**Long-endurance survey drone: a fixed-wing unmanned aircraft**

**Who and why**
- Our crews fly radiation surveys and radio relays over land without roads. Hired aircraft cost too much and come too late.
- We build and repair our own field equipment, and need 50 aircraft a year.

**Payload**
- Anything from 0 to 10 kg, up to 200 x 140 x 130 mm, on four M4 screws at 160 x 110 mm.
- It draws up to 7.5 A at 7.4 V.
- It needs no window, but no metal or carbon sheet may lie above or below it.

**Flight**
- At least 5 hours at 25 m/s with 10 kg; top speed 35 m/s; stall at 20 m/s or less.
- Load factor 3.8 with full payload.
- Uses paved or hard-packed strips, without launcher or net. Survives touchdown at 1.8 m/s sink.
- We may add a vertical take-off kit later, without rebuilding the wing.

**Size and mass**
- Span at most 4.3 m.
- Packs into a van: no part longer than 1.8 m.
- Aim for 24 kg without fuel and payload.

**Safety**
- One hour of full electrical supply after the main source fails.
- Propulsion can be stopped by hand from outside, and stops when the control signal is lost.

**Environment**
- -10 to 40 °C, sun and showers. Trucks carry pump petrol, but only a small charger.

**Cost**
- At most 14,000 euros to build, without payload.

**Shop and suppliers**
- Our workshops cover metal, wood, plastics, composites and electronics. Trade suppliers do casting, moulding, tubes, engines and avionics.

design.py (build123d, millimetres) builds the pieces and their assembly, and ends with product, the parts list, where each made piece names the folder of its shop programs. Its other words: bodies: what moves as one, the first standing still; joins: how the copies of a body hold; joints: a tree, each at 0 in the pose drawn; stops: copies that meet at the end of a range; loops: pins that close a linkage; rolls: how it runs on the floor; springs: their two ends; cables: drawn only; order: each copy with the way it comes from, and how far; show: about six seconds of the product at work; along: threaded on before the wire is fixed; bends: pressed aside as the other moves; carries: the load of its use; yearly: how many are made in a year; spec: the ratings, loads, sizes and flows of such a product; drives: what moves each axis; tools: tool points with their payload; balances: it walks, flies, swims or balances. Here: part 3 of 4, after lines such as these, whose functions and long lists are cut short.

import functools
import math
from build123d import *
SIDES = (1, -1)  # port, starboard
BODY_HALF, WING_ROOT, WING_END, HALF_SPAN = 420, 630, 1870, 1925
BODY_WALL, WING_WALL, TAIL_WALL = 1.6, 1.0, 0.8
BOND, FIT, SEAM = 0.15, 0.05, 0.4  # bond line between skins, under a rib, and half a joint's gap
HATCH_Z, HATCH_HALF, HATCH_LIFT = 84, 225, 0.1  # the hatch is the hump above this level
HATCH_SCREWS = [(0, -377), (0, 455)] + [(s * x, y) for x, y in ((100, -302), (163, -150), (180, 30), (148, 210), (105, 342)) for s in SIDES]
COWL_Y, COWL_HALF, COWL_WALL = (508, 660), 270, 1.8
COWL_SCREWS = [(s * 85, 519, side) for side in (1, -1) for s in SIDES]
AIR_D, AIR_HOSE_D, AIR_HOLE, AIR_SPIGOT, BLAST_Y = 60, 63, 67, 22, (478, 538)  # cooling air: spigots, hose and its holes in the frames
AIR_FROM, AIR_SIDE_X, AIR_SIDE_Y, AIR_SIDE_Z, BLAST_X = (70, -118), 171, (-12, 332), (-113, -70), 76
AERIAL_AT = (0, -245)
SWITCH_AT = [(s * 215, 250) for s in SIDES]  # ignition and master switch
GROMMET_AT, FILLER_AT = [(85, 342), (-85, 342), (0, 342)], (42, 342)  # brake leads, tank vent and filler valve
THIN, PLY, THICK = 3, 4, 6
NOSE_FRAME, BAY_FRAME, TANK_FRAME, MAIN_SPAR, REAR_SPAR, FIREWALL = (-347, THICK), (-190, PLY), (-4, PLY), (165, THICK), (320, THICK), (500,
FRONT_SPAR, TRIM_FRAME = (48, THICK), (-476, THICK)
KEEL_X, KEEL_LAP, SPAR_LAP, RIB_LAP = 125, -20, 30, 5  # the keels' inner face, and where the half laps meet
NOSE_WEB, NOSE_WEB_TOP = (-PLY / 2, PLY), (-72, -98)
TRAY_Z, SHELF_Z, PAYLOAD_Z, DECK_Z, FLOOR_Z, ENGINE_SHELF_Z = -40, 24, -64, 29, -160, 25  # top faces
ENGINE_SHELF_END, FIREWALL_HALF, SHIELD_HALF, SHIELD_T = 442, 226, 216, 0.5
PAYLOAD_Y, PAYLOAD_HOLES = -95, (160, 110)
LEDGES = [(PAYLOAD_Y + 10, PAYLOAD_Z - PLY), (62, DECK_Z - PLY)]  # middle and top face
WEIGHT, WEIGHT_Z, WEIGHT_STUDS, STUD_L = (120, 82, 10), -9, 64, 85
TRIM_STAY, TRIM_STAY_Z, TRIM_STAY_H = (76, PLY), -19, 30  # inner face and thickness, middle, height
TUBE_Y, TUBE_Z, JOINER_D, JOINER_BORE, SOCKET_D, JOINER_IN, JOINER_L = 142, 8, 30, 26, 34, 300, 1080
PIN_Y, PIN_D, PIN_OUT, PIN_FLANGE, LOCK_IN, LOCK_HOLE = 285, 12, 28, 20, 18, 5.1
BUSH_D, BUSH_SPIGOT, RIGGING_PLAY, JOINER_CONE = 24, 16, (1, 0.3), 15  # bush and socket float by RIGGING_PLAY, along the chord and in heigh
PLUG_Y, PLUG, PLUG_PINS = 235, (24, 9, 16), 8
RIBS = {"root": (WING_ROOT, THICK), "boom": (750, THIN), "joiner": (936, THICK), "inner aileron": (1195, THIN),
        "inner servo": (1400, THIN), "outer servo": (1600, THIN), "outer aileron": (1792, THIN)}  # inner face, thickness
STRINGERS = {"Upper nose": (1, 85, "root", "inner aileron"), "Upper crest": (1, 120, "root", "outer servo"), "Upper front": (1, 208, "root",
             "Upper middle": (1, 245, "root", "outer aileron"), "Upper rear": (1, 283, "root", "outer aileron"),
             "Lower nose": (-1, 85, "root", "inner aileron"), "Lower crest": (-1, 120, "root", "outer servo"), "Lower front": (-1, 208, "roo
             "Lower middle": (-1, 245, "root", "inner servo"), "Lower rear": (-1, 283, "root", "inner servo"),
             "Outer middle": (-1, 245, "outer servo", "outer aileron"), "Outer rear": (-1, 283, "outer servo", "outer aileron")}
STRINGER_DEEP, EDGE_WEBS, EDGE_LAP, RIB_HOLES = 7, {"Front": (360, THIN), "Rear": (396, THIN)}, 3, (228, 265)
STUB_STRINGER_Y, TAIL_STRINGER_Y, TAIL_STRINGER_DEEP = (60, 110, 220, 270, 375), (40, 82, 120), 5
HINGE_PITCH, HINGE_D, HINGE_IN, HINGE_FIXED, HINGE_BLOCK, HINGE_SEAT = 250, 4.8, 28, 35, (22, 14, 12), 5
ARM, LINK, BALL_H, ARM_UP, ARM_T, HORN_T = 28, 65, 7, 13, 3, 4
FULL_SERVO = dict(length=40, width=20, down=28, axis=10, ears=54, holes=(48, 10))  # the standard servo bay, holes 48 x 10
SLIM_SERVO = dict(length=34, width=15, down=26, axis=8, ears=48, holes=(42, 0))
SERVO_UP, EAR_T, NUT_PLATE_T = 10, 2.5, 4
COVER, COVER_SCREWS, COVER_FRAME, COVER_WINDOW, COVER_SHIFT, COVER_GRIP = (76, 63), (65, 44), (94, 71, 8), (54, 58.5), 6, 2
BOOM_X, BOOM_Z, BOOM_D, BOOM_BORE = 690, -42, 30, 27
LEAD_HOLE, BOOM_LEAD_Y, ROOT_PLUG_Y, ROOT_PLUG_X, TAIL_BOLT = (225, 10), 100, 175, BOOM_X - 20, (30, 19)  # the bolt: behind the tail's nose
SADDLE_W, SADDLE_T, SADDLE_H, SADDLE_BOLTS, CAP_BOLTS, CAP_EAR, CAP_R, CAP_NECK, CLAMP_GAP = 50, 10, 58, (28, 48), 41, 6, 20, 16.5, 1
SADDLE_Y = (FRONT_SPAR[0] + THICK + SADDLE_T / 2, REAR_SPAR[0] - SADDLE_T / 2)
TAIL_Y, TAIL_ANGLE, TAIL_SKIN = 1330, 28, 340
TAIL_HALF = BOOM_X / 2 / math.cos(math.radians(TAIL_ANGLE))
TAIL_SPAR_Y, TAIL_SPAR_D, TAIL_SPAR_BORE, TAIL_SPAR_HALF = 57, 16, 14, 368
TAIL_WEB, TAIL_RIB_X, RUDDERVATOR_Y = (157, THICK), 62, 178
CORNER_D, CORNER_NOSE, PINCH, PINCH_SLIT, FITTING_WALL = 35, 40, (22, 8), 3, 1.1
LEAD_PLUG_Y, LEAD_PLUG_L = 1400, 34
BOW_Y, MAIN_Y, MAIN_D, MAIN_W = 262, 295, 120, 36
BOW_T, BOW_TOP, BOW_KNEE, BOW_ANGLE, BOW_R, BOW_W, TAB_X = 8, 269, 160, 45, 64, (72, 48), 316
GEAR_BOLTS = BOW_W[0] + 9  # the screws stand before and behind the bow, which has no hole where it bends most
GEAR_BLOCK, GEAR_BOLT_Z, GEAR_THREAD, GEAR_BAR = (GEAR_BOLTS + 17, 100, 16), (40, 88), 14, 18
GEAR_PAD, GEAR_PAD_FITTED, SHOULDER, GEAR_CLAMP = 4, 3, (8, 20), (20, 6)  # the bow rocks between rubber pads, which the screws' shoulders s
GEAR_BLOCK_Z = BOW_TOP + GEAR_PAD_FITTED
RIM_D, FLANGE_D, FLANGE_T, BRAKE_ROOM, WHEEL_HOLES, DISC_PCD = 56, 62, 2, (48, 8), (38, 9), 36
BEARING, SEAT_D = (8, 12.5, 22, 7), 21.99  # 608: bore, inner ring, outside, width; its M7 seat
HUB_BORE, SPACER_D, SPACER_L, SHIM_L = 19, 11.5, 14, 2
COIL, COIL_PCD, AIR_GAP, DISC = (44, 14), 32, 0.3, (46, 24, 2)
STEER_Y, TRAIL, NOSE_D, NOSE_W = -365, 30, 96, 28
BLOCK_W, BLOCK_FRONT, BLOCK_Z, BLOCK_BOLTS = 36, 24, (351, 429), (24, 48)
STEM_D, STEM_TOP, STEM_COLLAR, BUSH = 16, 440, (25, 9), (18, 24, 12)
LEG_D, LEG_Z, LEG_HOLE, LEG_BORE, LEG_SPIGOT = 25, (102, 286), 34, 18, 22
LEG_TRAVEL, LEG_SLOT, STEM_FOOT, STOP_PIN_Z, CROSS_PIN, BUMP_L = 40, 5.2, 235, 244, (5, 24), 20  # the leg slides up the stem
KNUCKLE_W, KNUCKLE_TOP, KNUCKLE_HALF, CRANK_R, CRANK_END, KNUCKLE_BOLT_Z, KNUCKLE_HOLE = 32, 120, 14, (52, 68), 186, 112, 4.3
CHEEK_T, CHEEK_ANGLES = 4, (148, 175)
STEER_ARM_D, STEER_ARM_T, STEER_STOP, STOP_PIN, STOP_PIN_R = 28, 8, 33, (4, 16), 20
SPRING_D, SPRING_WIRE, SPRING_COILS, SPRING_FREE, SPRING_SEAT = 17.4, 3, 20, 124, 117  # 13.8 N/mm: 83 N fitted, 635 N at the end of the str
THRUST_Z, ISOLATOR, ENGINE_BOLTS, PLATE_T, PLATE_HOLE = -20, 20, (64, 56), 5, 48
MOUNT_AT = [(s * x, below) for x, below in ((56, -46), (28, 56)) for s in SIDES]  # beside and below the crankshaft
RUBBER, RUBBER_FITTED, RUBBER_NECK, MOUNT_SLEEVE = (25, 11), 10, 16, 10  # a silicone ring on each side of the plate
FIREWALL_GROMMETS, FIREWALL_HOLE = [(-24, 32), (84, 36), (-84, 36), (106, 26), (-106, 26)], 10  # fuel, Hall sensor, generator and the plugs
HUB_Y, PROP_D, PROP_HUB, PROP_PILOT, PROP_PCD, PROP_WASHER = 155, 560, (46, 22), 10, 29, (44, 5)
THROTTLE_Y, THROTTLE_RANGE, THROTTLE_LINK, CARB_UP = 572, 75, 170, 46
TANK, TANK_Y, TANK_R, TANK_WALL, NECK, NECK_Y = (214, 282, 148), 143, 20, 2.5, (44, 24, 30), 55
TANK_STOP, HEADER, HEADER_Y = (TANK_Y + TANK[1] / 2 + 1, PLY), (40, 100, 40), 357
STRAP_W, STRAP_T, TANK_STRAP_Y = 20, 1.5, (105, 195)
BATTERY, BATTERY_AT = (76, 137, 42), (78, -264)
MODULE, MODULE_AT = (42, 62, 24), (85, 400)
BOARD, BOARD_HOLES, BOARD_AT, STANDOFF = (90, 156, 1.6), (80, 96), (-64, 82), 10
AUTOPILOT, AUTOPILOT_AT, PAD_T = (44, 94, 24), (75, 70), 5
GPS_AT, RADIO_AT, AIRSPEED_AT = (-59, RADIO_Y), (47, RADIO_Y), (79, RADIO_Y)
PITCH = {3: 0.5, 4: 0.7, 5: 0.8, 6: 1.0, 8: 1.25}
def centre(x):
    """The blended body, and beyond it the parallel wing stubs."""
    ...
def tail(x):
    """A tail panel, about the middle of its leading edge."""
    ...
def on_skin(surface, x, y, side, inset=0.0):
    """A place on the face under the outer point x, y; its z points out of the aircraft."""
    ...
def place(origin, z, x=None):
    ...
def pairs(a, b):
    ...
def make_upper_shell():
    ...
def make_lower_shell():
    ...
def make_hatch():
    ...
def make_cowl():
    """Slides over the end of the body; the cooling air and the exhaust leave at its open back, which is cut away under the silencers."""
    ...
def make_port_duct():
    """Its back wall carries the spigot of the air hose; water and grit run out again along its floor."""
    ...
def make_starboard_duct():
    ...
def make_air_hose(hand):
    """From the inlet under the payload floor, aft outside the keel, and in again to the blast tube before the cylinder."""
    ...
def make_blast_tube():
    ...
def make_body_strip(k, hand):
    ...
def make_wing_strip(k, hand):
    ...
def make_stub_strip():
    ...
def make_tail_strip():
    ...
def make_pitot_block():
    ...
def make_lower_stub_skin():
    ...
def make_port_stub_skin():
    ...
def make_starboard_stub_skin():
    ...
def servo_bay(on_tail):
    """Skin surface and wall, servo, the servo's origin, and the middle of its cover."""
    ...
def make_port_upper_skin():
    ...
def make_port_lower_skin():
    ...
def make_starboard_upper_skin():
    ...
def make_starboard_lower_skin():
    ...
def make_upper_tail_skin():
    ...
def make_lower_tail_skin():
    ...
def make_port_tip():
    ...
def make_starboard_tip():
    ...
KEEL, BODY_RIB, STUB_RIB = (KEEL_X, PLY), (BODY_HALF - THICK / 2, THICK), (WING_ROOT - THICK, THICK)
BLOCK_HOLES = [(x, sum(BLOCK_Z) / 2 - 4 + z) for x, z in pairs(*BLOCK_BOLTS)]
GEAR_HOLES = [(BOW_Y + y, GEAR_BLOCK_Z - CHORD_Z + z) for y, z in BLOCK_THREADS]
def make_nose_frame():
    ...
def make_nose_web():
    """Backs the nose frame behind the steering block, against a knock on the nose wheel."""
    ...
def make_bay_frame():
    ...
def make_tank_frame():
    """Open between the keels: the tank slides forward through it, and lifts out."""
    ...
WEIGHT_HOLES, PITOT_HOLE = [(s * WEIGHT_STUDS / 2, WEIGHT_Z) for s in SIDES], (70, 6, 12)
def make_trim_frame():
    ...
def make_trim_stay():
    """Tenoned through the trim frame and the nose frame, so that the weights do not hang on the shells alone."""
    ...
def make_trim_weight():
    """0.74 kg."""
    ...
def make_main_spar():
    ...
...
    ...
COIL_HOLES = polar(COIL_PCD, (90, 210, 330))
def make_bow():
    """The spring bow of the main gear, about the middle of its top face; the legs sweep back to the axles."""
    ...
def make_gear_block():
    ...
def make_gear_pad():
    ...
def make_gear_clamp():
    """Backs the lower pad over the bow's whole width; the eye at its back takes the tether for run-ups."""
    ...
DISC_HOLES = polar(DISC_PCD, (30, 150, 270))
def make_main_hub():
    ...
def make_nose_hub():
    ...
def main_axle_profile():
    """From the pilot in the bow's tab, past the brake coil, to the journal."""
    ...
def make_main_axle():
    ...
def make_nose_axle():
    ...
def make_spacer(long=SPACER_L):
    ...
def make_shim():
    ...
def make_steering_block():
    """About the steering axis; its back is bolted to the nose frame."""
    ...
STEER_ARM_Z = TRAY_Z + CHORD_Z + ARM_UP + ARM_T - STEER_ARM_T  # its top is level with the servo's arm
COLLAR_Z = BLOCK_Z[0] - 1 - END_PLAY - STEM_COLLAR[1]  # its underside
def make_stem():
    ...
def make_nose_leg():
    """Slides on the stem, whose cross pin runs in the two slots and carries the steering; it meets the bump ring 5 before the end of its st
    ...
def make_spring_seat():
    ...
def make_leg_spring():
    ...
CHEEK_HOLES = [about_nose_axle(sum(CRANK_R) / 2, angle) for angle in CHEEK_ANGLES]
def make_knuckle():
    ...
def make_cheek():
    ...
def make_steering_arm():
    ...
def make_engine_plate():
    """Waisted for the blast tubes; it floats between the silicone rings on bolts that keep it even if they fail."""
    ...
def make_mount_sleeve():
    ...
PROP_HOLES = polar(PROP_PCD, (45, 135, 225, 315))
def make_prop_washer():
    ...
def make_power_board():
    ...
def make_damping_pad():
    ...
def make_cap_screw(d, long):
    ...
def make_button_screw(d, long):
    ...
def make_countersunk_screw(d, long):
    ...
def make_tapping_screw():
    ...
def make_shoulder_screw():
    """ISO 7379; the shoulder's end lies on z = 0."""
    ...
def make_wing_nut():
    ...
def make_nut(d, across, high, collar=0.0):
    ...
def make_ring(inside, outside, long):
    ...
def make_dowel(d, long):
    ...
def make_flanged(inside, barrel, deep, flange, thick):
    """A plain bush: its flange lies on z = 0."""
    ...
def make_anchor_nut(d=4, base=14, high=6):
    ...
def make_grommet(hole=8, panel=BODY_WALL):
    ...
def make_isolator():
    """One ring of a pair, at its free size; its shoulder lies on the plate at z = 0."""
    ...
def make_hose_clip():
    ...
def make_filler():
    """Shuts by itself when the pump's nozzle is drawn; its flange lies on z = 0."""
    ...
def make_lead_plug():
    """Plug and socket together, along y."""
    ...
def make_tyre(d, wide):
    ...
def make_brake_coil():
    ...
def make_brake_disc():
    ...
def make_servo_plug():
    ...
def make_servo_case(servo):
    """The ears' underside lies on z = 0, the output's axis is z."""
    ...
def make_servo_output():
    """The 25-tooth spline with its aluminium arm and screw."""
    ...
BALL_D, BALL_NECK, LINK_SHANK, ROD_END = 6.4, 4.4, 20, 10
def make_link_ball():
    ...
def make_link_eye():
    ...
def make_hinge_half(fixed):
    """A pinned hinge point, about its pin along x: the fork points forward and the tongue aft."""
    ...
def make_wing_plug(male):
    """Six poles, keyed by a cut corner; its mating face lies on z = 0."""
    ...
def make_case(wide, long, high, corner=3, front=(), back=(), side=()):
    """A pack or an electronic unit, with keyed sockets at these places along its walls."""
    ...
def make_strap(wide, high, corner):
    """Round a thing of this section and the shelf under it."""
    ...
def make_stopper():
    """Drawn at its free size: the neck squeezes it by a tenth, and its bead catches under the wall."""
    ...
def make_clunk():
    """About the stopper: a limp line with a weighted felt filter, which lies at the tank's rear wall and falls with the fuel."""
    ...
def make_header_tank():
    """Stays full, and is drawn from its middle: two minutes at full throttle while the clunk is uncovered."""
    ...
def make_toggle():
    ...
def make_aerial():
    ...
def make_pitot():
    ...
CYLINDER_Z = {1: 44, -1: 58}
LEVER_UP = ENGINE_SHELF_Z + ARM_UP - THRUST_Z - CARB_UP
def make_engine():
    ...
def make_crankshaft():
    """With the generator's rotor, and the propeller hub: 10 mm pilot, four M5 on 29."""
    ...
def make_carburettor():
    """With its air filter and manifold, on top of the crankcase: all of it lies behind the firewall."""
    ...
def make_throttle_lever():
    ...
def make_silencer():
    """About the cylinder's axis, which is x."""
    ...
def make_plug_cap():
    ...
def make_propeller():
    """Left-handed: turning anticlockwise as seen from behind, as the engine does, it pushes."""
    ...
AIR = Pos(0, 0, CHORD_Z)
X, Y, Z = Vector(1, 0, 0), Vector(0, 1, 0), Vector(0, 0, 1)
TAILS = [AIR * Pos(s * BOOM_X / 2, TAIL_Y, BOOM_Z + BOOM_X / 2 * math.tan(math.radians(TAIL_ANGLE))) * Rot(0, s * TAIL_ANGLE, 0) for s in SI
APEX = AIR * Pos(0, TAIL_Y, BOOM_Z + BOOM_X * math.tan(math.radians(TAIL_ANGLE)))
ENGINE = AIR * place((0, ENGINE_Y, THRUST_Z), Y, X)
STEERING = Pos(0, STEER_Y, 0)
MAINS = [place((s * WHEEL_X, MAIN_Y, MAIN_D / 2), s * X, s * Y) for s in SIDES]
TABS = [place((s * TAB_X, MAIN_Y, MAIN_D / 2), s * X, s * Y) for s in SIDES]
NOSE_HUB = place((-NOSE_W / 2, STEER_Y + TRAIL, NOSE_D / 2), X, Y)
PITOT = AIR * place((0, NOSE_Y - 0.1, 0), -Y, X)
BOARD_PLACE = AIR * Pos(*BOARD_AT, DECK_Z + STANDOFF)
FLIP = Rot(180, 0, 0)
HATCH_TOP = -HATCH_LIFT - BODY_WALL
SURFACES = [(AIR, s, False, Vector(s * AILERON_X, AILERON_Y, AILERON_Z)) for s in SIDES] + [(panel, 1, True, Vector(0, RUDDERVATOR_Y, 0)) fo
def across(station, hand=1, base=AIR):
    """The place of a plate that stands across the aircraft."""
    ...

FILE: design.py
def along(station, hand=1, base=AIR):
    """The place of a plate that stands along the chord."""
    return base * Plane.YZ.offset(station[0] if hand > 0 else -sum(station)).location


def flat(top):
    return AIR * Pos(0, 0, top - PLY)


def stringer_places(name):
    return [across((STRINGERS[name][1], THIN), s) for s in SIDES]


def linkages():
    """Each servo's case, its arm, and the horn that it drives; arm and horn are parallel and of one length."""
    found = []
    for base, hand, on_tail, hinge in SURFACES:
        x, y, z = servo_bay(on_tail)[3]
        found.append((base * place((hand * x, y, z), hand * X, Y), base * place((hand * x, y, z), hand * X, -Z), base * place((hand * x, hinge.Y, hinge.Z), hand * X, -Z)))
    tray, shelf_top, idle = AIR * Pos(0, 0, TRAY_Z), AIR * Pos(0, 0, ENGINE_SHELF_Z), Rot(0, 0, -THROTTLE_RANGE / 2)
    found.append((tray * STEER_SERVO, tray * Pos(0, STEER_Y + LINK), tray * Pos(0, STEER_Y)))
    found.append((shelf_top * THROTTLE_SERVO, shelf_top * Pos(0, THROTTLE_Y - THROTTLE_LINK) * idle, shelf_top * Pos(0, THROTTLE_Y) * idle))
    return found


def at(location, x=0.0, y=0.0, z=0.0):
    return (location * Pos(x, y, z)).position


def way(location, direction=Z):
    return at(location, *direction) - at(location)


CASES, ARMS, HORNS = zip(*linkages())
BALL = Pos(ARM, 0, ARM_UP + ARM_T + BALL_H / 2)
RODS = [place(at(arm * BALL), way(arm), at(horn * BALL) - at(arm * BALL)) for arm, horn in zip(ARMS, HORNS)]
SERVOS = (SLIM_SERVO, SLIM_SERVO, FULL_SERVO, FULL_SERVO, FULL_SERVO, SLIM_SERVO)
LINKS = list(zip(RODS, [LINK] * 5 + [THROTTLE_LINK]))
SERVO_SOCKETS = [case * place((servo["axis"] - servo["length"] / 2, 0, -servo["down"]), -Z, X) for case, servo in zip(CASES, SERVOS)]
COVER_SEATS = [base * Pos(hand * servo_bay(on_tail)[4].X, *tuple(servo_bay(on_tail)[4])[1:]) for base, hand, on_tail, _ in SURFACES]
HINGES = [base * Pos(hinge + k * HINGE_PITCH * X) for base, _, _, hinge in SURFACES for k in (-1, 0, 1)]
HINGE_BLOCKS = [base * place((hinge.X + k * HINGE_PITCH, (TAIL_WEB if on_tail else REAR_SPAR)[0], hinge.Z), -Y, X) for base, _, on_tail, hinge in SURFACES for k in (-1, 0, 1)]
ON_EDGE = Pos(0, THIN / 2) * Rot(90, 0, 0)
STUB_STRINGERS = [AIR * on_skin(centre, s * (sum(BODY_RIB) + STUB_RIB[0]) / 2, y, side, BODY_WALL + FIT) * ON_EDGE for s in SIDES for side in SIDES for y in STUB_STRINGER_Y]
TAIL_STRINGERS = [panel * on_skin(tail, s * (TAIL_RIB_X + THIN + TAIL_END_RIB[0]) / 2, y, side, TAIL_WALL + FIT) * ON_EDGE for panel in TAILS for side in SIDES for s in SIDES for y in TAIL_STRINGER_Y]
STUBS = [AIR, AIR * Pos(-BODY_HALF - WING_ROOT, 0, 0)]
JOINERS = [AIR * place((s * (WING_ROOT - JOINER_IN), TUBE_Y, TUBE_Z), s * X) for s in SIDES]
SADDLES = [AIR * place((s * BOOM_X, y + SADDLE_T / 2, BOOM_Z), -Y, X) for s in SIDES for y in SADDLE_Y]
SADDLE_BOLT_SEATS = [saddle * Pos(s * SADDLE_BOLTS[0] / 2, SADDLE_BOLTS[1], SADDLE_T + THICK if k % 2 == 0 else -THICK) * Rot(180 * (k % 2), 0, 0) for k, saddle in enumerate(SADDLES) for s in SIDES]
CORNERS = [panel * Rot(0, 90 - s * 90, 0) for panel, s in zip(TAILS, SIDES)]
PINCHES = [corner * Pos(TAIL_HALF + PINCH[0], 12 - CORNER_NOSE, 0) * Rot(90 - s * 90, 0, 0) for corner, s in zip(CORNERS, SIDES)]
BOOMS = [corner * Pos(TAIL_HALF, 0, 0) for corner in CORNERS]
TAIL_BOLTS = [boom * Pos(0, TAIL_BOLT[0]) * Rot(90 - s * 90, 0, 0) for boom, s in zip(BOOMS, SIDES)]
BOOM_GROMMETS = [boom * place((-BOOM_D / 2 + 0.3, BOOM_LEAD_Y - TAIL_Y, 0), -X) for boom in BOOMS]
BLOCK_SEATS = [place((x, sum(NOSE_FRAME), z), Y) for x, z in BLOCK_HOLES]
GEAR_SEATS = [AIR * place((s * sum(KEEL), y, z), s * X) for s in SIDES for y, z in GEAR_HOLES]
BOW_SEATS = [Pos(x, BOW_Y + y, GEAR_BLOCK_Z) * FLIP for x, y in pairs(2 * KEEL_X - GEAR_BLOCK[2], GEAR_BOLTS)]
MOUNTS = [ENGINE * Pos(x, y, -PLATE_T) for x, y in MOUNT_AT]
BULKHEAD_GROMMETS = [AIR * place((x, sum(SHIELD), z), Y) for x, z in FIREWALL_GROMMETS]
STUDS = [AIR * place((x, TRIM_FRAME[0], z), Y, X) for x, z in WEIGHT_HOLES]
LEDGE_SEATS = [AIR * Pos(x, y, top) for holes, (_, top) in zip(LEDGE_HOLES, LEDGES) for x, y in holes]
POSTS = [AIR * Pos(x, y, TRAY_Z) for x, y in POST_HOLES]
HOSE_CLIPS = [AIR * place((s * x, y, z), Y, -s * X) for s in SIDES for x, y, z in ((AIR_FROM[0], sum(BAY_FRAME) + 7, AIR_FROM[1]), (BLAST_X, BLAST_Y[0] + 4, THRUST_Z))]
HEADER_PLACE = AIR * Pos(0, HEADER_Y, ENGINE_SHELF_Z - PLY) * FLIP * Rot(0, 0, 90)
NECK_TOP = AIR * Pos(0, NECK_Y, FLOOR_Z + TANK[2] + NECK[1])
HATCH_SEATS = [AIR * on_skin(centre, x, y, 1) for x, y in HATCH_SCREWS]
COWL_SEATS = [AIR * on_skin(centre, *screw) for screw in COWL_SCREWS]
SWITCHES = [AIR * on_skin(centre, x, y, 1) for x, y in SWITCH_AT]
GROMMETS = [AIR * on_skin(centre, x, y, -1) for x, y in GROMMET_AT]
FILLER = AIR * on_skin(centre, *FILLER_AT, -1)
AERIAL = AIR * on_skin(centre, *AERIAL_AT, 1, HATCH_TOP)
BOARD_POSTS = [BOARD_PLACE * Pos(x, y) for x, y in pairs(*BOARD_HOLES)]
BEARINGS = [hub * Pos(0, 0, z) for hub, room in zip((*MAINS, NOSE_HUB), (BRAKE_ROOM[1], BRAKE_ROOM[1], 0)) for z in (room, room + BEARING[3] + SPACER_L)]
AXLE_ENDS = [tab * Pos(0, 0, main_axle_profile()[-1][1] + 0.2) for tab in TABS] + [place((s * (KNUCKLE_W / 2 + CHEEK_T), STEER_Y + TRAIL, NOSE_D / 2), s * X) for s in SIDES]
FORK_SEATS = [place((KNUCKLE_W / 2 + CHEEK_T, STEER_Y + y, z), X) for y, z in CHEEK_HOLES]
PLUGS = [AIR * place((s * WING_ROOT, PLUG_Y, TUBE_Z), s * X, Y) for s in SIDES]
LOCKS = [AIR * place((s * WING_ROOT, PIN_Y, TUBE_Z), -s * X, Z) for s in SIDES]


def copies(places, piece):
    return [location * piece for location in places]


def lifted(places, z, flip=False):
    return [location * Pos(0, 0, z) * (FLIP if flip else Pos()) for location in places]


PINCH_FACES = lifted(PINCHES, PINCH[1]) + lifted(PINCHES, -PINCH[1], True)
TAIL_BOLT_FACES = lifted(TAIL_BOLTS, TAIL_BOLT[1]) + lifted(TAIL_BOLTS, -TAIL_BOLT[1], True)
FORK_W = KNUCKLE_W + 2 * CHEEK_T


if __name__ == "__main__":
    ear_seats = [[case * Pos(x, y, EAR_T) for x, y in servo_holes(servo)] for case, servo in zip(CASES, SERVOS)]
    deck, radio_shelf = AIR * Pos(0, 0, DECK_Z), AIR * Pos(0, 0, SHELF_Z)
    packs = [AIR * Pos(s * BATTERY_AT[0], BATTERY_AT[1], TRAY_Z) for s in SIDES]
    modules = [AIR * Pos(s * MODULE_AT[0], MODULE_AT[1], ENGINE_SHELF_Z) for s in SIDES]
    assembly = Compound(children=[
        AIR * make_lower_shell(),  # Lower shell-1
        AIR * make_upper_shell(),  # Upper shell-1
        AIR * make_hatch(),  # Hatch-1
        AIR * make_cowl(),  # Cowl-1
        AIR * make_port_duct(),  # Port duct-1
        AIR * make_starboard_duct(),  # Starboard duct-1
        AIR * make_air_hose(1),  # Port air hose-1
        AIR * make_air_hose(-1),  # Starboard air hose-1
        *copies(HOSE_CLIPS, make_hose_clip()),  # Hose clip
        *copies([AIR * place((s * BLAST_X, BLAST_Y[0], THRUST_Z), Y) for s in SIDES], make_blast_tube()),  # Blast tube
        AIR * make_body_strip(0, 1),  # Port nose strip-1
        AIR * make_body_strip(1, 1),  # Port chine strip-1
        AIR * make_body_strip(0, -1),  # Starboard nose strip-1
        AIR * make_body_strip(1, -1),  # Starboard chine strip-1
        AIR * make_pitot_block(),  # Pitot block-1
        PITOT * make_pitot_mount(),  # Pitot mount-1
        PITOT * make_pitot(),  # Pitot tube-1
        *copies(STUBS, make_lower_stub_skin()),  # Lower stub skin
        *copies(STUBS, make_stub_strip()),  # Stub strip
        *copies(STUB_STRINGERS, make_stub_stringer()),  # Stub stringer
        AIR * make_port_stub_skin(),  # Port stub skin-1
        AIR * make_starboard_stub_skin(),  # Starboard stub skin-1
        across(TRIM_FRAME) * make_trim_frame(),  # Trim frame-1
        *copies([along(TRIM_STAY, s) for s in SIDES], make_trim_stay()),  # Trim stay
        *copies(lifted(STUDS, 0, True), make_anchor_nut(8, 24, 9)),  # Stud nut
        *copies(lifted(STUDS, STUD_L - 9), spindle([(8, -STUD_L), (8, 0)])),  # Trim stud
        across((sum(TRIM_FRAME), WEIGHT[2])) * make_trim_weight(),  # Trim weight-1
        *copies(lifted(STUDS, THICK + WEIGHT[2]), make_wing_nut()),  # Trim nut
        across(NOSE_FRAME) * make_nose_frame(),  # Nose frame-1
        across(BAY_FRAME) * make_bay_frame(),  # Bay frame-1
        along(NOSE_WEB) * make_nose_web(),  # Nose web-1
        across(TANK_FRAME) * make_tank_frame(),  # Tank frame-1
        across(MAIN_SPAR) * make_main_spar(),  # Main spar-1
        across(REAR_SPAR) * make_rear_spar(),  # Rear spar-1
        across(FIREWALL) * make_firewall(),  # Firewall-1
        across(SHIELD) * make_heat_shield(),  # Heat shield-1
        *copies(BULKHEAD_GROMMETS, make_grommet(FIREWALL_HOLE, FIREWALL[1] + SHIELD_T)),  # Firewall grommet
        *copies([along(KEEL, s) for s in SIDES], make_keel()),  # Keel
        *copies([along(BODY_RIB, s) for s in SIDES], make_body_rib()),  # Body rib
        *copies([along(STUB_RIB, s) for s in SIDES], make_stub_rib()),  # Stub rib
        flat(TRAY_Z) * make_battery_tray(),  # Battery tray-1
        flat(SHELF_Z) * make_radio_shelf(),  # Radio shelf-1
        *copies(POSTS, make_nut(3, 5.5, SHELF_Z - PLY - TRAY_Z)),  # Shelf pillar
        *copies(lifted(POSTS, -PLY, True) + lifted(POSTS, SHELF_Z - TRAY_Z), make_button_screw(3, 10)),  # Pillar screw

        *copies([AIR * place((s * KEEL_X, y, top - THICK), Z, s * X) for y, top in LEDGES for s in SIDES], make_ledge()),  # Ledge
        *copies(lifted(LEDGE_SEATS, -THICK, True), make_anchor_nut()),  # Ledge nut
        *copies(lifted(LEDGE_SEATS, PLY), make_button_screw(4, 16)),  # Ledge screw
        flat(PAYLOAD_Z) * make_payload_floor(),  # Payload floor-1
        flat(FLOOR_Z) * make_tank_floor(),  # Tank floor-1
        across(TANK_STOP) * make_tank_stop(),  # Tank stop-1
        flat(DECK_Z) * make_deck(),  # Deck-1
        flat(ENGINE_SHELF_Z) * make_engine_shelf(),  # Engine shelf-1
        AIR * place((-WING_ROOT, TUBE_Y, TUBE_Z), X) * make_ring(JOINER_D + 0.1, SOCKET_D, 2 * WING_ROOT),  # Socket tube-1
        *copies(LOCKS, make_lock_bush()),  # Lock bush
        *copies([lock * place((BUSH_D / 2, 0, LOCK_IN), X) for lock in LOCKS], make_countersunk_screw(5, 25)),  # Lock screw
        *copies(PLUGS, make_wing_plug(False)),  # Wing socket
        *copies(lifted(HATCH_SEATS + COWL_SEATS, -BODY_WALL - 0.12, True) + [flat(PAYLOAD_Z) * Pos(x, PAYLOAD_Y + y) * FLIP for x, y in pairs(*PAYLOAD_HOLES)], make_anchor_nut()),  # Anchor nut
        *copies(lifted(HATCH_SEATS, -HATCH_TOP), make_button_screw(4, 10)),  # Hatch screw
        *copies(lifted(COWL_SEATS, HATCH_LIFT + COWL_WALL), make_button_screw(4, 10)),  # Cowl screw
        *copies(GROMMETS, make_grommet()),  # Grommet

        AIR * make_port_upper_skin(),  # Port upper skin-1
        AIR * make_port_lower_skin(),  # Port lower skin-1
        AIR * make_starboard_upper_skin(),  # Starboard upper skin-1
        AIR * make_starboard_lower_skin(),  # Starboard lower skin-1
        AIR * make_port_tip(),  # Port tip-1
        AIR * make_starboard_tip(),  # Starboard tip-1
        *copies([across(FRONT_SPAR, s) for s in SIDES], make_wing_front_spar()),  # Wing front spar
        *copies([across(MAIN_SPAR, s) for s in SIDES], make_wing_main_spar()),  # Wing main spar
        *copies([across(REAR_SPAR, s) for s in SIDES], make_wing_rear_spar()),  # Wing rear spar
        *copies([along(RIBS["root"], s) for s in SIDES], make_wing_rib("root")),  # Root rib
        *copies([along(RIBS["boom"], s) for s in SIDES], make_wing_rib("boom")),  # Boom rib
        *copies([along(RIBS["joiner"], s) for s in SIDES], make_wing_rib("joiner")),  # Joiner rib
        *copies([along(RIBS["inner aileron"], s) for s in SIDES], make_wing_rib("inner aileron")),  # Inner aileron rib
        *copies([along(RIBS["inner servo"], s) for s in SIDES], make_wing_rib("inner servo")),  # Inner servo rib
        *copies([along(RIBS["outer servo"], s) for s in SIDES], make_wing_rib("outer servo")),  # Outer servo rib
        *copies([along(RIBS["outer aileron"], s) for s in SIDES], make_wing_rib("outer aileron")),  # Outer aileron rib
        *copies(stringer_places("Upper nose"), make_stringer("Upper nose")),  # Upper nose stringer
        *copies(stringer_places("Upper crest"), make_stringer("Upper crest")),  # Upper crest stringer
        *copies(stringer_places("Upper front"), make_stringer("Upper front")),  # Upper front stringer
        *copies(stringer_places("Upper middle"), make_stringer("Upper middle")),  # Upper middle stringer
        *copies(stringer_places("Upper rear"), make_stringer("Upper rear")),  # Upper rear stringer
        *copies(stringer_places("Lower nose"), make_stringer("Lower nose")),  # Lower nose stringer
        *copies(stringer_places("Lower crest"), make_stringer("Lower crest")),  # Lower crest stringer
        *copies(stringer_places("Lower front"), make_stringer("Lower front")),  # Lower front stringer
        *copies(stringer_places("Lower middle"), make_stringer("Lower middle")),  # Lower middle stringer
        *copies(stringer_places("Lower rear"), make_stringer("Lower rear")),  # Lower rear stringer
        *copies(stringer_places("Outer middle"), make_stringer("Outer middle")),  # Outer middle stringer
        *copies(stringer_places("Outer rear"), make_stringer("Outer rear")),  # Outer rear stringer
        *copies([across(EDGE_WEBS["Front"], s) for s in SIDES], make_edge_web("Front")),  # Front edge web
        *copies([across(EDGE_WEBS["Rear"], s) for s in SIDES], make_edge_web("Rear")),  # Rear edge web
        AIR * make_wing_strip(0, 1),  # Port inner strip-1
        AIR * make_wing_strip(1, 1),  # Port outer strip-1
        AIR * make_wing_strip(0, -1),  # Starboard inner strip-1
        AIR * make_wing_strip(1, -1),  # Starboard outer strip-1
        *copies(JOINERS, make_ring(JOINER_BORE, JOINER_D, JOINER_L)),  # Joiner
        *copies(JOINERS, make_joiner_cone()),  # Joiner cone
        *copies(lifted(LOCKS, -THICK), make_wing_pin()),  # Wing pin
        *copies([plug * FLIP for plug in PLUGS], make_wing_plug(True)),  # Wing plug
        AIR * Pos(SURFACES[0][3]) * make_port_aileron(),  # Port aileron-1
        AIR * Pos(SURFACES[1][3]) * make_starboard_aileron(),  # Starboard aileron-1
        AIR * make_port_servo_frame(),  # Port servo frame-1
        AIR * make_starboard_servo_frame(),  # Starboard servo frame-1
        AIR * make_port_servo_cover(),  # Port servo cover-1
        AIR * make_starboard_servo_cover(),  # Starboard servo cover-1

        *copies(SADDLES, make_saddle()),  # Saddle
        *copies(SADDLES, make_saddle_cap()),  # Saddle cap
        *copies(SADDLE_BOLT_SEATS, make_ring(4.3, 12, 1)),  # Saddle washer
        *copies(lifted(SADDLE_BOLT_SEATS, 1), make_cap_screw(4, 16)),  # Saddle screw
        *copies([saddle * place((s * CAP_BOLTS / 2, -CAP_EAR - CLAMP_GAP / 2, SADDLE_T / 2), -Y) for saddle in SADDLES for s in SIDES], make_cap_screw(4, 16)),  # Cap screw
        AIR * make_port_fairing(),  # Port fairing-1
        AIR * make_starboard_fairing(),  # Starboard fairing-1
        *copies(lifted(SADDLES, SADDLE_T / 2), make_boom_sleeve()),  # Boom sleeve
        *copies(BOOMS, make_boom()),  # Boom
        *copies(BOOM_GROMMETS, make_grommet()),  # Boom grommet

        *copies(TAILS, make_upper_tail_skin()),  # Upper tail skin
        *copies(TAILS, make_lower_tail_skin()),  # Lower tail skin
        *copies([across(TAIL_WEB, 1, panel) for panel in TAILS], make_tail_web()),  # Tail web
        *copies([along(TAIL_END_RIB, s, panel) for panel in TAILS for s in SIDES], make_tail_end_rib()),  # Tail end rib
        *copies([along((TAIL_RIB_X, THIN), s, panel) for panel in TAILS for s in SIDES], make_tail_rib()),  # Tail rib
        *copies(TAIL_STRINGERS, make_tail_stringer()),  # Tail stringer
        *copies(TAILS, make_tail_strip()),  # Tail strip
        *copies([panel * place((-TAIL_SPAR_HALF, TAIL_SPAR_Y, 0), X) for panel in TAILS], make_ring(TAIL_SPAR_BORE, TAIL_SPAR_D, 2 * TAIL_SPAR_HALF)),  # Tail spar
        *copies([panel * Pos(0, RUDDERVATOR_Y) for panel in TAILS], make_ruddervator()),  # Ruddervator
        *copies(TAILS, make_tail_servo_frame()),  # Tail servo frame
        *copies(TAILS, make_tail_servo_cover()),  # Tail servo cover
        *copies(CORNERS, make_tail_corner()),  # Tail corner
        APEX * make_tail_apex(),  # Tail apex-1
        *copies(PINCH_FACES, make_ring(4.3, 9, 0.8)),  # Pinch washer
        *copies(lifted(PINCHES, PINCH[1] + 0.8), make_cap_screw(4, 25)),  # Pinch screw
        *copies([AIR * Pos(s * BOOM_X, LEAD_PLUG_Y, BOOM_Z) for s in SIDES] + [AIR * place((s * ROOT_PLUG_X, ROOT_PLUG_Y, BOOM_Z + 4), X, -Z) for s in SIDES], make_lead_plug()),  # Lead plug
        *copies(lifted(PINCHES, -PINCH[1] - 0.8, True), make_nut(4, 7, 3.2, 5)),  # Pinch nut
        *copies(TAIL_BOLT_FACES, make_ring(4.3, 9, 0.8)),  # Tail washer
        *copies(lifted(TAIL_BOLTS, TAIL_BOLT[1] + 0.8), make_cap_screw(4, 45)),  # Tail bolt
        *copies(lifted(TAIL_BOLTS, -TAIL_BOLT[1] - 0.8, True), make_nut(4, 7, 3.2, 5)),  # Tail nut

        *copies(HINGE_BLOCKS, make_hinge_block()),  # Hinge block
        *copies(HINGES, make_hinge_half(True)),  # Hinge fork
        *copies(HINGES, make_hinge_half(False)),  # Hinge tongue
        *copies([CASES[k] for k in (0, 1, 5)], make_servo_case(SLIM_SERVO)),  # Slim servo
        *copies([ARMS[k] for k in (0, 1, 5)], make_servo_output()),  # Slim servo arm
        *copies(CASES[2:5], make_servo_case(FULL_SERVO)),  # Servo
        *copies(ARMS[2:5], make_servo_output()),  # Servo arm
        *copies(SERVO_SOCKETS, make_servo_plug()),  # Servo plug
        *copies([seat for seats in ear_seats[:4] for seat in seats], make_tapping_screw()),  # Ear screw
        *copies(ear_seats[4] + ear_seats[5], make_cap_screw(3, 10)),  # Servo screw
        CASES[4] * Pos(0, 0, -PLY - NUT_PLATE_T) * make_nut_plate(FULL_SERVO),  # Steering nut plate-1
        CASES[5] * Pos(0, 0, -PLY - NUT_PLATE_T) * make_nut_plate(SLIM_SERVO),  # Throttle nut plate-1
        *copies([seat * Pos(x, y, -COVER_GRIP) * FLIP for seat in COVER_SEATS for x, y in pairs(*COVER_SCREWS)], make_tapping_screw()),  # Cover screw
        *copies([end for rod, long in LINKS for end in (rod, rod * Pos(long, 0, 0) * Rot(0, 0, 180))], make_link_eye()),  # Link eye
        *copies([end for rod, long in LINKS for end in (rod, rod * Pos(long, 0, 0))], make_link_ball()),  # Link ball
        *copies([rod * place((ROD_END, 0, 0), -X) for rod in RODS[:5]], spindle([(3, 2 * ROD_END - LINK), (3, 0)])),  # Pushrod
        RODS[5] * place((ROD_END, 0, 0), -X) * spindle([(3, 2 * ROD_END - THROTTLE_LINK), (3, 0)]),  # Throttle rod-1
        *copies([rod * place((x, 0, 0), s * X) for rod, long in LINKS for x, s in ((LINK_SHANK, 1), (long - LINK_SHANK, -1))], make_nut(3, 5.5, 1.5)),  # Rod nut
        *copies(lifted([arm * BALL for arm in ARMS + HORNS[5:]], BALL_H / 2), make_cap_screw(3, 10)),  # Ball screw
        *copies(lifted([horn * BALL for horn in HORNS[:5]], BALL_H / 2), make_cap_screw(3, 16)),  # Horn screw
        *copies(lifted([horn * BALL for horn in HORNS[:4]], -BALL_H / 2 - HORN_T, True), make_nut(3, 5.5, 2.4, 4)),  # Horn nut

        Pos(0, BOW_Y, BOW_TOP) * make_bow(),  # Bow-1
        *copies([place((s * (KEEL_X - GEAR_BLOCK[2]), BOW_Y, GEAR_BLOCK_Z), s * X, s * Y) for s in SIDES], make_gear_block()),  # Gear block
        *copies([Pos(s * (KEEL_X - GEAR_BLOCK[2] / 2), BOW_Y, z + (GEAR_PAD_FITTED - GEAR_PAD) / 2) for z in (BOW_TOP, BOW_TOP - BOW_T - GEAR_PAD_FITTED) for s in SIDES], make_gear_pad()),  # Gear pad
        *copies(GEAR_SEATS, make_ring(6.4, 18, 1.6)),  # Gear washer
        *copies(lifted(GEAR_SEATS, 1.6), make_cap_screw(6, 20)),  # Gear screw
        *copies([Pos(s * (KEEL_X - GEAR_BLOCK[2] / 2), BOW_Y, GEAR_BLOCK_Z - SHOULDER[1]) for s in SIDES], make_gear_clamp()),  # Gear clamp
        *copies(BOW_SEATS, make_shoulder_screw()),  # Bow screw
        *copies(TABS, make_main_axle()),  # Main axle
        *copies(lifted(TABS, -BOW_T, True), make_ring(6.4, 18, 1.6)),  # Axle washer
        *copies(lifted(TABS, -BOW_T - 1.6, True), make_cap_screw(6, 12)),  # Axle screw
        *copies(TABS, make_brake_coil()),  # Brake coil
        *copies([tab * Pos(x, y, -BOW_T) * FLIP for tab in TABS for x, y in COIL_HOLES], make_cap_screw(3, 12)),  # Coil screw
        *copies(lifted(MAINS, BRAKE_ROOM[1] - DISC[2]), make_brake_disc()),  # Brake disc
        *copies([wheel * Pos(x, y, BRAKE_ROOM[1] - DISC[2]) * FLIP for wheel in MAINS for x, y in DISC_HOLES], make_countersunk_screw(3, 8)),  # Disc screw
        *copies(MAINS, make_main_hub()),  # Main hub
        *copies(MAINS, make_tyre(MAIN_D, MAIN_W)),  # Main tyre
        NOSE_HUB * make_nose_hub(),  # Nose hub-1
        NOSE_HUB * make_tyre(NOSE_D, NOSE_W),  # Nose tyre-1
        *copies(BEARINGS, make_ring(BEARING[0], BEARING[1], BEARING[3])),  # Inner ring
        *copies(BEARINGS, make_ring(BEARING[1] + 0.1, BEARING[2], BEARING[3])),  # Outer ring
        *copies(lifted(BEARINGS[::2], BEARING[3]), make_spacer()),  # Spacer
        *copies(AXLE_ENDS, make_ring(4.3, 12, 1)),  # Wheel washer
        *copies(lifted(AXLE_ENDS, 1), make_button_screw(4, 10)),  # Wheel screw

        STEERING * Pos(0, 0, BLOCK_Z[0]) * make_steering_block(),  # Steering block-1
        *copies([STEERING * Pos(0, 0, BLOCK_Z[0]) * FLIP, STEERING * Pos(0, 0, BLOCK_Z[1])], make_flanged(STEM_D + 0.04, BUSH[0], BUSH[2] - 1, BUSH[1], 1)),  # Steering bush
        *copies(BLOCK_SEATS, make_ring(4.3, 12, 1)),  # Block washer
        *copies(lifted(BLOCK_SEATS, 1), make_cap_screw(4, 16)),  # Block screw
        STEERING * make_stem(),  # Stem-1
        STEERING * make_nose_leg(),  # Nose leg-1
        STEERING * make_spring_seat(),  # Spring seat-1
        STEERING * Pos(0, 0, COLLAR_Z - BUMP_L) * make_ring(LEG_BORE - 0.4, STEM_COLLAR[0], BUMP_L),  # Bump ring-1
        STEERING * Pos(0, 0, SPRING_SEAT) * make_leg_spring(),  # Leg spring-1
        place((-CROSS_PIN[1] / 2, STEER_Y, STOP_PIN_Z), X) * make_dowel(*CROSS_PIN),  # Cross pin-1
        STEERING * Pos(0, -STOP_PIN_R, BLOCK_Z[1] - STOP_PIN[1] / 2) * make_dowel(*STOP_PIN),  # Stop pin-1
        STEERING * Pos(0, 0, STEER_ARM_Z) * make_steering_arm(),  # Steering arm-1
        place((0, STEER_Y + STEER_ARM_D / 2, STEER_ARM_Z + STEER_ARM_T / 2), Y) * make_cap_screw(4, 20),  # Arm screw-1
        place((-KNUCKLE_W / 2, STEER_Y, 0), X, Y) * make_knuckle(),  # Knuckle-1
        *copies([place((x, STEER_Y, 0), X, Y) for x in (KNUCKLE_W / 2, -KNUCKLE_W / 2 - CHEEK_T)], make_cheek()),  # Cheek
        place((0, STEER_Y - KNUCKLE_HALF, KNUCKLE_BOLT_Z), -Y) * make_button_screw(4, 35),  # Crown bolt-1
        *copies(FORK_SEATS + lifted(FORK_SEATS, -FORK_W, True), make_ring(4.3, 9, 0.8)),  # Fork washer
        *copies(lifted(FORK_SEATS, 0.8), make_cap_screw(4, 50)),  # Fork bolt
        *copies(lifted(FORK_SEATS, -FORK_W - 0.8, True) + [place((0, STEER_Y + KNUCKLE_HALF, KNUCKLE_BOLT_Z), Y)], make_nut(4, 7, 3.2, 5)),  # Fork nut
        NOSE_HUB * Pos(0, 0, NOSE_W / 2) * make_nose_axle(),  # Nose axle-1
        *copies([NOSE_HUB * Pos(0, 0, z) for z in (NOSE_W, -SHIM_L)], make_shim()),  # Shim

        *copies(lifted(MOUNTS, 0, True) + lifted(MOUNTS, PLATE_T), make_isolator()),  # Isolator
        *copies(MOUNTS, make_mount_sleeve()),  # Mount sleeve
        *copies(lifted(MOUNTS, PLATE_T + RUBBER_FITTED), make_ring(6.4, RUBBER[0], 1.5)),  # Mount washer
        *copies(lifted(MOUNTS, -ISOLATOR - FIREWALL[1], True), make_anchor_nut(6, 20, 7)),  # Mount nut
        *copies(lifted(MOUNTS, PLATE_T + RUBBER_FITTED + 1.5), make_cap_screw(6, 50)),  # Mount bolt
        ENGINE * Pos(0, 0, -PLATE_T) * make_engine_plate(),  # Engine plate-1
        *copies([ENGINE * Pos(x, y, -PLATE_T) * FLIP for x, y in pairs(*ENGINE_BOLTS)], make_cap_screw(5, 12)),  # Engine screw
        ENGINE * make_engine(),  # Engine-1
        ENGINE * make_crankshaft(),  # Crankshaft-1
        ENGINE * make_carburettor(),  # Carburettor-1
        HORNS[5] * Pos(0, 0, THRUST_Z + CARB_UP - ENGINE_SHELF_Z) * make_throttle_lever(),  # Throttle lever-1
        *copies([ENGINE * Pos(s * 65, 0, CYLINDER_Z[s]) for s in SIDES], make_silencer()),  # Silencer
        *copies([ENGINE * place((s * 100, 0, CYLINDER_Z[s]), s * X, -Z) for s in SIDES], make_plug_cap()),  # Plug cap
        ENGINE * Pos(0, 0, HUB_Y) * make_propeller(),  # Propeller-1
        ENGINE * Pos(0, 0, HUB_Y + PROP_HUB[1]) * make_prop_washer(),  # Propeller washer-1
        *copies([ENGINE * Pos(x, y, HUB_Y + PROP_HUB[1] + PROP_WASHER[1]) for x, y in PROP_HOLES], make_cap_screw(5, 40)),  # Propeller screw

        AIR * Pos(0, TANK_Y, FLOOR_Z) * make_tank(),  # Tank-1
        NECK_TOP * make_stopper(),  # Stopper-1
        NECK_TOP * make_clunk(),  # Clunk-1
        HEADER_PLACE * make_header_tank(),  # Header tank-1
        HEADER_PLACE * make_strap(HEADER[0], HEADER[2], 5),  # Header strap-1
        FILLER * make_filler(),  # Filler valve-1
        FILLER * Pos(0, 0, -BODY_WALL - 0.15) * FLIP * make_nut(8, 13, 4),  # Filler nut-1
        *copies([AIR * Pos(0, y, FLOOR_Z) for y in TANK_STRAP_Y], make_strap(TANK[0], TANK[2], TANK_R)),  # Tank strap
        *copies(packs, make_case(*BATTERY)),  # Battery
        *copies(packs, make_strap(BATTERY[0], BATTERY[2], 1)),  # Battery strap
        modules[0] * make_case(*MODULE, front=[0], back=[-14, 0, 14]),  # Ignition unit-1
        modules[1] * make_case(*MODULE, front=[0], back=[0]),  # Regulator-1
        *copies(modules, make_strap(MODULE[0], MODULE[2], 1)),  # Module strap
        BOARD_PLACE * make_power_board(),  # Power board-1
        *copies(lifted(BOARD_POSTS, -STANDOFF), make_nut(3, 5.5, STANDOFF)),  # Standoff
        *copies(lifted(BOARD_POSTS, BOARD[2]), make_button_screw(3, 6)),  # Board screw
        *copies(lifted(BOARD_POSTS, -STANDOFF - PLY, True), make_button_screw(3, 8)),  # Deck screw
        deck * Pos(*AUTOPILOT_AT) * make_damping_pad(),  # Damping pad-1
        deck * Pos(*AUTOPILOT_AT, PAD_T) * make_case(*AUTOPILOT, 6, back=[-10, 0, 10], side=[25]),  # Autopilot-1
        radio_shelf * Pos(*GPS_AT) * make_case(54, 54, 16, 26, front=[0]),  # Satellite receiver-1
        radio_shelf * Pos(*RADIO_AT) * make_case(32, 54, 13, front=[-8, 8]),  # Radio-1
        radio_shelf * Pos(*AIRSPEED_AT) * make_case(20, 24, 12, back=[0]),  # Airspeed sensor-1
        AERIAL * make_aerial(),  # Aerial-1
        *copies(SWITCHES, make_toggle()),  # Switch
        *copies(SWITCHES + lifted([AERIAL], -BODY_WALL - 0.05, True), make_nut(6, 10, 3)),  # Panel nut
    ])


# ---------------------------------------------------------------- product
GREY = "#b3b6bf paint"
ENGINE_NAME = "two-stroke boxer petrol motor 70 cc, 5 kW at 7500 rpm, with carburettor, silencers, Hall sensor and 200 W generator"
SLIM_NAME = "slim digital wing servo 34 x 15 x 36, 7.4 V 3 A, 3.1 N m, 0.10 s, steel gears, with locking socket and 28 mm arm"
FULL_NAME = "standard digital servo 40 x 20 x 38, 7.4 V 4 A, 4.7 N m, 0.11 s, steel gears, with locking socket and 28 mm arm"


def made(material, finish, *names):
    return {name: {"folder": name.lower().replace(" ", "_"), "material": material, "finish": finish} for name in names}


def standard(size, *names):
    return {name: {"bought": size} for name in names}


def unit(name, material, finish, grams, *threads, **more):
    return {"bought": name, "material": material, "finish": finish, "grams": grams, **({"threads": list(threads)} if threads else {}), **more}


def thread(d, start, end, male=False, pitch=None):
    return {"male": male, "d": d, "pitch": pitch or PITCH[d], "from": list(start), "to": list(end)}


def c(name, *numbers):
    """Copies of a piece by number; its first, if none is given."""
    return [f"{name}-{k}" for k in numbers or (1,)]


def nth(name, k, each):
    """The k-th set, from 0, of each copies."""
    return c(name, *range(k * each + 1, (k + 1) * each + 1))


def joined(how, firsts, *others):
    return [[a, b, how] for a in firsts for group in others for b in group]


def put(names, direction=None, travel=0):
    return {"put": names, **({"from": list(direction), "travel": travel} if direction else {})}


def put_by(names, *moves):
    return {"put": names, "path": [list(move) for move in moves]}


def fasten(names, places, travel=25):
    """Screws, nuts and washers that each come along their own axis."""
    return [put([name], way(location), travel) for name, location in zip(names, places)]


def group(name, *its_steps):
    return {"group": name, "steps": list(its_steps)}


HANDS = ("Port", "Starboard")
WING_RIBS = [name.capitalize() + " rib" for name in RIBS]
SURFACE_NAMES = ["port aileron", "starboard aileron", "port ruddervator", "starboard ruddervator"]
SURFACE_COPIES = c("Port aileron") + c("Starboard aileron") + c("Ruddervator", 1, 2)
COVERS = c("Port servo cover") + c("Starboard servo cover") + c("Tail servo cover", 1, 2)
SERVO_FRAMES = c("Port servo frame") + c("Starboard servo frame") + c("Tail servo frame", 1, 2)
SERVO_COPIES = [c(kind, k) + c(kind + " arm", k) for kind, k in (("Slim servo", 1), ("Slim servo", 2), ("Servo", 1), ("Servo", 2), ("Servo", 3), ("Slim servo", 3))]
EAR_SCREWS = [c("Ear screw", 1, 2), c("Ear screw", 3, 4), nth("Ear screw", 1, 4), nth("Ear screw", 2, 4), nth("Servo screw", 0, 4), c("Servo screw", 5, 6)]
LINKED = SURFACE_NAMES + ["steering", "throttle"]
ROD_COPIES = nth("Pushrod", 0, 5) + c("Throttle rod")
BULKHEADS = [f"{name}-1" for name in ("Nose frame", "Bay frame", "Tank frame", "Main spar", "Rear spar", "Firewall")]
SHELVES = [f"{name}-1" for name in ("Battery tray", "Tank floor", "Engine shelf")]
BODY_STRIPS = [f"{hand} {name} strip-1" for hand in HANDS for name in ("nose", "chine")]
HOSES = c("Port air hose") + c("Starboard air hose")
SHELLS = c("Lower shell") + c("Upper shell")
lever_thread = lambda z: thread(3, (ARM, 0, z + ARM_T), (ARM, 0, z))

pieces = {
    **made("ABS", GREY, "Lower shell", "Upper shell", "Hatch", "Lower stub skin", "Upper tail skin", "Lower tail skin",
           *[f"{hand} {name} skin" for hand in HANDS for name in ("stub", "upper", "lower")]),
    **made("PA12", GREY, "Cowl", "Ruddervator", "Tail corner", "Tail apex", "Tail servo cover", *[f"{hand} {name}" for hand in HANDS for name in ("tip", "aileron", "fairing", "servo cover")]),
    **made("PA12", "black plastic", "Port duct", "Starboard duct", "Pitot block", "Port servo frame", "Starboard servo frame", "Tail servo frame", "Joiner cone", "Stub strip", "Tail strip",
           *[f"{hand} {name} strip" for hand in HANDS for name in ("nose", "chine", "inner", "outer")]),
    **made("plywood", "plywood", *[name[:-2] for name in BULKHEADS + SHELVES], "Radio shelf", "Payload floor", "Deck", "Ledge", "Tank stop", "Trim frame", "Trim stay", "Keel", "Nose web", "Body rib", "Stub rib",
           "Stub stringer", "Wing front spar", "Wing main spar", "Wing rear spar", *WING_RIBS, *[f"{name} stringer" for name in STRINGERS], "Front edge web", "Rear edge web",
           "Tail web", "Tail end rib", "Tail rib", "Tail stringer", "Hinge block"),
    **made("aluminium 6061-T6", "aluminium", "Saddle", "Saddle cap", "Gear block", "Gear clamp", "Lock bush", "Main hub", "Nose hub", "Spacer", "Shim", "Knuckle", "Cheek", "Steering arm", "Spring seat",
           "Engine plate", "Mount sleeve", "Blast tube", "Propeller washer", "Steering nut plate", "Throttle nut plate"),
    **made("aluminium 5052-H32", "aluminium", "Heat shield"),
    **made("rubber CR", "black rubber", "Gear pad"),
    **made("aluminium 6061-T6", "black anodised aluminium", "Steering block", "Boom sleeve"),
    **made("aluminium 6061-T6", "#8a1420 anodised aluminium", "Pitot mount"),
    **made("aluminium 7075-T6", "aluminium", "Bow", "Nose leg", "Wing pin"),
    **made("alloy steel 42CrMo4", "nickel", "Stem", "Main axle", "Nose axle"),
    **made("mild steel S235", "zinc steel", "Trim weight"),
    **made("spring steel", "zinc steel", "Leg spring"),
    **made("HDPE", "black plastic", "Tank"),
    **made("foam", "dark grey foam", "Damping pad"),
    **made("FR4", "green", "Power board"),
    **standard("ISO7380 M4x10", "Hatch screw", "Cowl screw", "Wheel screw"), **standard("ISO7380 M4x16", "Ledge screw"), **standard("ISO7380 M4x35", "Crown bolt"),
    **standard("ISO7380 M3x6", "Board screw"), **standard("ISO7380 M3x8", "Deck screw"), **standard("ISO7380 M3x10", "Pillar screw"),
    **standard("ISO4762 M3x10", "Ball screw", "Servo screw"), **standard("ISO4762 M3x12", "Coil screw"), **standard("ISO4762 M3x16", "Horn screw"),
    **standard("ISO4762 M4x16", "Saddle screw", "Cap screw", "Block screw"), **standard("ISO4762 M4x20", "Arm screw"), **standard("ISO4762 M4x25", "Pinch screw"),
    **standard("ISO4762 M4x45", "Tail bolt"), **standard("ISO4762 M4x50", "Fork bolt"), **standard("ISO4762 M5x12", "Engine screw"), **standard("ISO4762 M5x40", "Propeller screw"),
    **standard("ISO4762 M6x12", "Axle screw"), **standard("ISO4762 M6x20", "Gear screw"), **standard("ISO4762 M6x50", "Mount bolt"),
    **standard("ISO10642 M3x8", "Disc screw"), **standard("TAPPING 2.9x9.5", "Ear screw", "Cover screw"),
    **standard("ISO10642 M5x25", "Lock screw"),  # with a nylon locking patch

    **standard("ISO10511 M3", "Horn nut"), **standard("ISO10511 M4", "Pinch nut", "Tail nut", "Fork nut"), **standard("ISO4035 M6x0.75", "Panel nut"),
    **standard("ISO7089 M4", "Pinch washer", "Tail washer", "Fork washer"), **standard("ISO4035 M8x0.75", "Filler nut"), **standard("ISO4035 M3", "Rod nut"),
    **standard(f"ROD M3x{LINK - 2 * ROD_END}", "Pushrod"), **standard(f"ROD M3x{THROTTLE_LINK - 2 * ROD_END}", "Throttle rod"), **standard(f"ROD M8x{STUD_L}", "Trim stud"),
    **standard("ISO2338 5x24", "Cross pin"), **standard("ISO2338 4x16", "Stop pin"), **standard("BEARING 608", "Inner ring", "Outer ring"),
    **{name: unit("large washer ISO7093 M4, 12 x 1", "zinc steel", "zinc steel", 0.8) for name in ("Saddle washer", "Wheel washer", "Block washer")},
    **{name: unit("large washer ISO7093 M6, 18 x 1.6", "zinc steel", "zinc steel", 2.8) for name in ("Gear washer", "Axle washer")},
    "Mount washer": unit("mudguard washer M6, 25 x 1.5", "zinc steel", "zinc steel", 5.4),
    "Socket tube": unit("carbon fibre wing tube sleeve 34 x 30.1, 1260 long, sold as a sliding set with its tubes", "carbon fibre", "black", 380),
    "Joiner": unit("carbon fibre wing tube 30 x 26, 1080 long, ground to slide in its sleeve", "carbon fibre", "black", 294),
    "Bow screw": unit("shoulder screw 8 x 20, M6, ISO 7379, 12.9", "alloy steel 12.9", "blackened steel", 15, thread(6, (0, 0, -2.6), (0, 0, -11), True)),
    "Boom": unit("carbon fibre tube 30 x 27, high modulus, ground, 1452 long", "carbon fibre", "black", 302),
    "Tail spar": unit("carbon fibre tube 16 x 14, 736 long", "carbon fibre", "black", 54),
    **{name: unit("bond-on anchor nut M4, base 14", "stainless steel", "steel", 2.5, thread(4, (0, 0, 0), (0, 0, 6))) for name in ("Anchor nut", "Ledge nut")},
    "Mount nut": unit("bond-on self-locking anchor nut M6, base 20", "stainless steel", "steel", 6, thread(6, (0, 0, 0), (0, 0, 7))),
    "Stud nut": unit("bond-on anchor nut M8, base 24", "stainless steel", "steel", 12, thread(8, (0, 0, 0), (0, 0, 9))),
    "Trim nut": unit("self-locking wing nut M8", "zinc steel", "zinc steel", 17, thread(8, (0, 0, 0), (0, 0, 10))),
    "Shelf pillar": unit("aluminium pillar M3 x 60, 5.5 across flats, tapped at both ends", "aluminium", "aluminium", 3.5, thread(3, (0, 0, 0), (0, 0, 10)), thread(3, (0, 0, 60), (0, 0, 50))),
    "Standoff": unit("brass board pillar M3 x 10, 5.5 across flats, tapped through", "brass", "brass", 1.8, thread(3, (0, 0, 0), (0, 0, 5)), thread(3, (0, 0, 10), (0, 0, 5))),
    **{name: unit("rubber grommet for an 8 mm hole, 8 x 5, 1.5 mm panel", "rubber", "black rubber", 0.5, flexible=True) for name in ("Grommet", "Boom grommet")},
    "Firewall grommet": unit("silicone grommet for a 10 mm hole, 10 x 7, 6.5 mm panel", "silicone", "black rubber", 1, flexible=True),
    **{name[:-2]: unit("flexible air duct hose 60 bore, silicone on glass cloth with a wire helix, 260 C, 720 long", "silicone", "black rubber", 150, flexible=True) for name in HOSES},
    "Hose clip": unit("worm drive hose clip 50 to 70, 9 wide", "stainless steel", "steel", 20, flexible=True),
    "Bump ring": unit("polyurethane bump ring 25 x 18 x 20", "polyurethane rubber", "black rubber", 6),
    "Steering bush": unit("flanged plain bush 16 x 18 x 12, flange 24, plastic", "filled pa6 with solid lubricant", "dark grey plastic", 1.2),
    "Isolator": unit("silicone ring of a two-piece anti-vibration mount 25 x 11, bore 10, 60 Shore A, 200 C", "silicone", "black rubber", 6),
    "Main tyre": unit("foam-filled tyre 120 x 36 for a 56 rim", "rubber", "black rubber", 135),
    "Nose tyre": unit("foam-filled tyre 96 x 28 for a 56 rim", "rubber", "black rubber", 65),
    "Brake coil": unit("electromagnetic wheel brake coil 44 x 14, 7.4 V 0.6 A, 3 N m", "steel", "blackened steel", 95, *[thread(3, (x, y, 0), (x, y, 8)) for x, y in COIL_HOLES]),
    "Brake disc": unit("brake armature disc 46 x 2 on a leaf spring", "steel", "steel", 18),
    **{name: unit("pinned hinge point 4.8 x 70", "pa6", "white plastic", 0.6) for name in ("Hinge fork", "Hinge tongue")},
    "Link eye": unit("heavy-duty ball link M3", "aluminium 7075-T6", "black anodised aluminium", 1.5, thread(3, (LINK_SHANK, 0, 0), (9, 0, 0))),
    "Link ball": unit("heavy-duty ball link M3", "brass", "brass", 0.9),
    "Slim servo": unit(SLIM_NAME, "aluminium", "black", 45), "Slim servo arm": unit(SLIM_NAME, "aluminium", "red anodised aluminium", 6, lever_thread(ARM_UP)),
    "Servo": unit(FULL_NAME, "aluminium", "black", 70), "Servo arm": unit(FULL_NAME, "aluminium", "red anodised aluminium", 6, lever_thread(ARM_UP)),
    "Wing socket": unit("6-pole wing socket, keyed, 10 A a pole", "pa6", "green plastic", 4),
    "Wing plug": unit("6-pole wing plug, keyed, 10 A a pole", "pa6", "green plastic", 4),
    "Lead plug": unit("3-pole locking plug and socket in a servo lead, keyed, 5 A", "pa6", "black plastic", 2),
    "Servo plug": unit("3-pole locking servo plug, keyed, 5 A", "pa6", "black plastic", 1),
    "Filler valve": unit("self-closing petrol filler valve, panel mount M8, for 3 mm hose", "brass", "nickel", 7, thread(8, (0, 0, 0), (0, 0, -12), True, 0.75)),
    "Engine": unit(ENGINE_NAME, "aluminium", "aluminium", 1380, *[thread(5, (x, y, 0), (x, y, 9)) for x, y in pairs(*ENGINE_BOLTS)]),
    "Crankshaft": unit(ENGINE_NAME, "steel", "blackened steel", 520, *[thread(5, (x, y, HUB_Y), (x, y, HUB_Y - 16)) for x, y in PROP_HOLES]),
    "Carburettor": unit(ENGINE_NAME, "aluminium", "aluminium", 110),
    "Throttle lever": unit(ENGINE_NAME, "steel", "zinc steel", 10, lever_thread(LEVER_UP)),
    "Silencer": unit(ENGINE_NAME, "aluminium", "aluminium", 85),
    "Plug cap": unit(ENGINE_NAME, "stainless steel", "steel", 25),
    "Propeller": unit("carbon pusher propeller 22 x 10", "carbon fibre", "black", 125),
    "Stopper": unit("petrol tank stopper for a 30 neck, with feed, vent and filler nipples", "rubber NBR", "black rubber", 25),
    "Clunk": unit("petrol pick-up: limp fluororubber line 5 x 3, 330 long, with a weighted felt clunk", "rubber FKM", "black rubber", 25, flexible=True),
    "Header tank": unit("petrol header tank 150 ml with central felt pick-up and two nipples", "HDPE", "white plastic", 35),
    **{f"{name} strap": unit(f"hook-and-loop strap 20 x {long}", "webbing", "black fabric", grams, flexible=True) for name, long, grams in (("Tank", 900, 18), ("Battery", 300, 6), ("Module", 200, 4), ("Header", 200, 4))},
    "Battery": unit("lithium polymer battery pack 2S 7.4 V 22000 mAh 10C, with protection board and thermistor", "lithium polymer", "blue plastic", 920),
    "Ignition unit": unit("twin CDI ignition unit 6 to 8.4 V, 0.9 A", "aluminium", "aluminium", 140),
    "Regulator": unit("generator rectifier and regulator 8.4 V 20 A", "aluminium", "black", 110),
    "Autopilot": unit("flight controller module with inertial unit and barometer, 5 V 0.6 A", "ABS", "orange plastic", 75),
    "Satellite receiver": unit("satellite receiver with compass, 5 V 0.1 A", "ABS", "black plastic", 50),
    "Radio": unit("command and telemetry radio 900 MHz, 5 V 0.5 A", "aluminium", "black", 25),
    "Airspeed sensor": unit("airspeed sensor, I2C, 5 V", "ABS", "black plastic", 6),
    "Pitot tube": unit("pitot-static tube 5 x 160", "aluminium", "black", 9),
    "Aerial": unit("stub aerial 900 MHz, bulkhead mount M6", "ABS", "light grey plastic", 14, thread(6, (0, 0, 0), (0, 0, -9), True, 0.75)),
    "Switch": unit("sealed toggle switch M6 with locking lever, on-off, SPST, gold contacts", "brass", "nickel", 6, thread(6, (0, 0, 6), (0, 0, -BODY_WALL), True, 0.75)),
}

bodies = {"airframe": SHELLS}
joints, loops = [], []


def hinge(name, on, moves, origin, axis, **more):
    joints.append({"name": name, "type": "hinge", "on": on, "moves": moves, "at": list(origin), "axis": list(axis), **more})
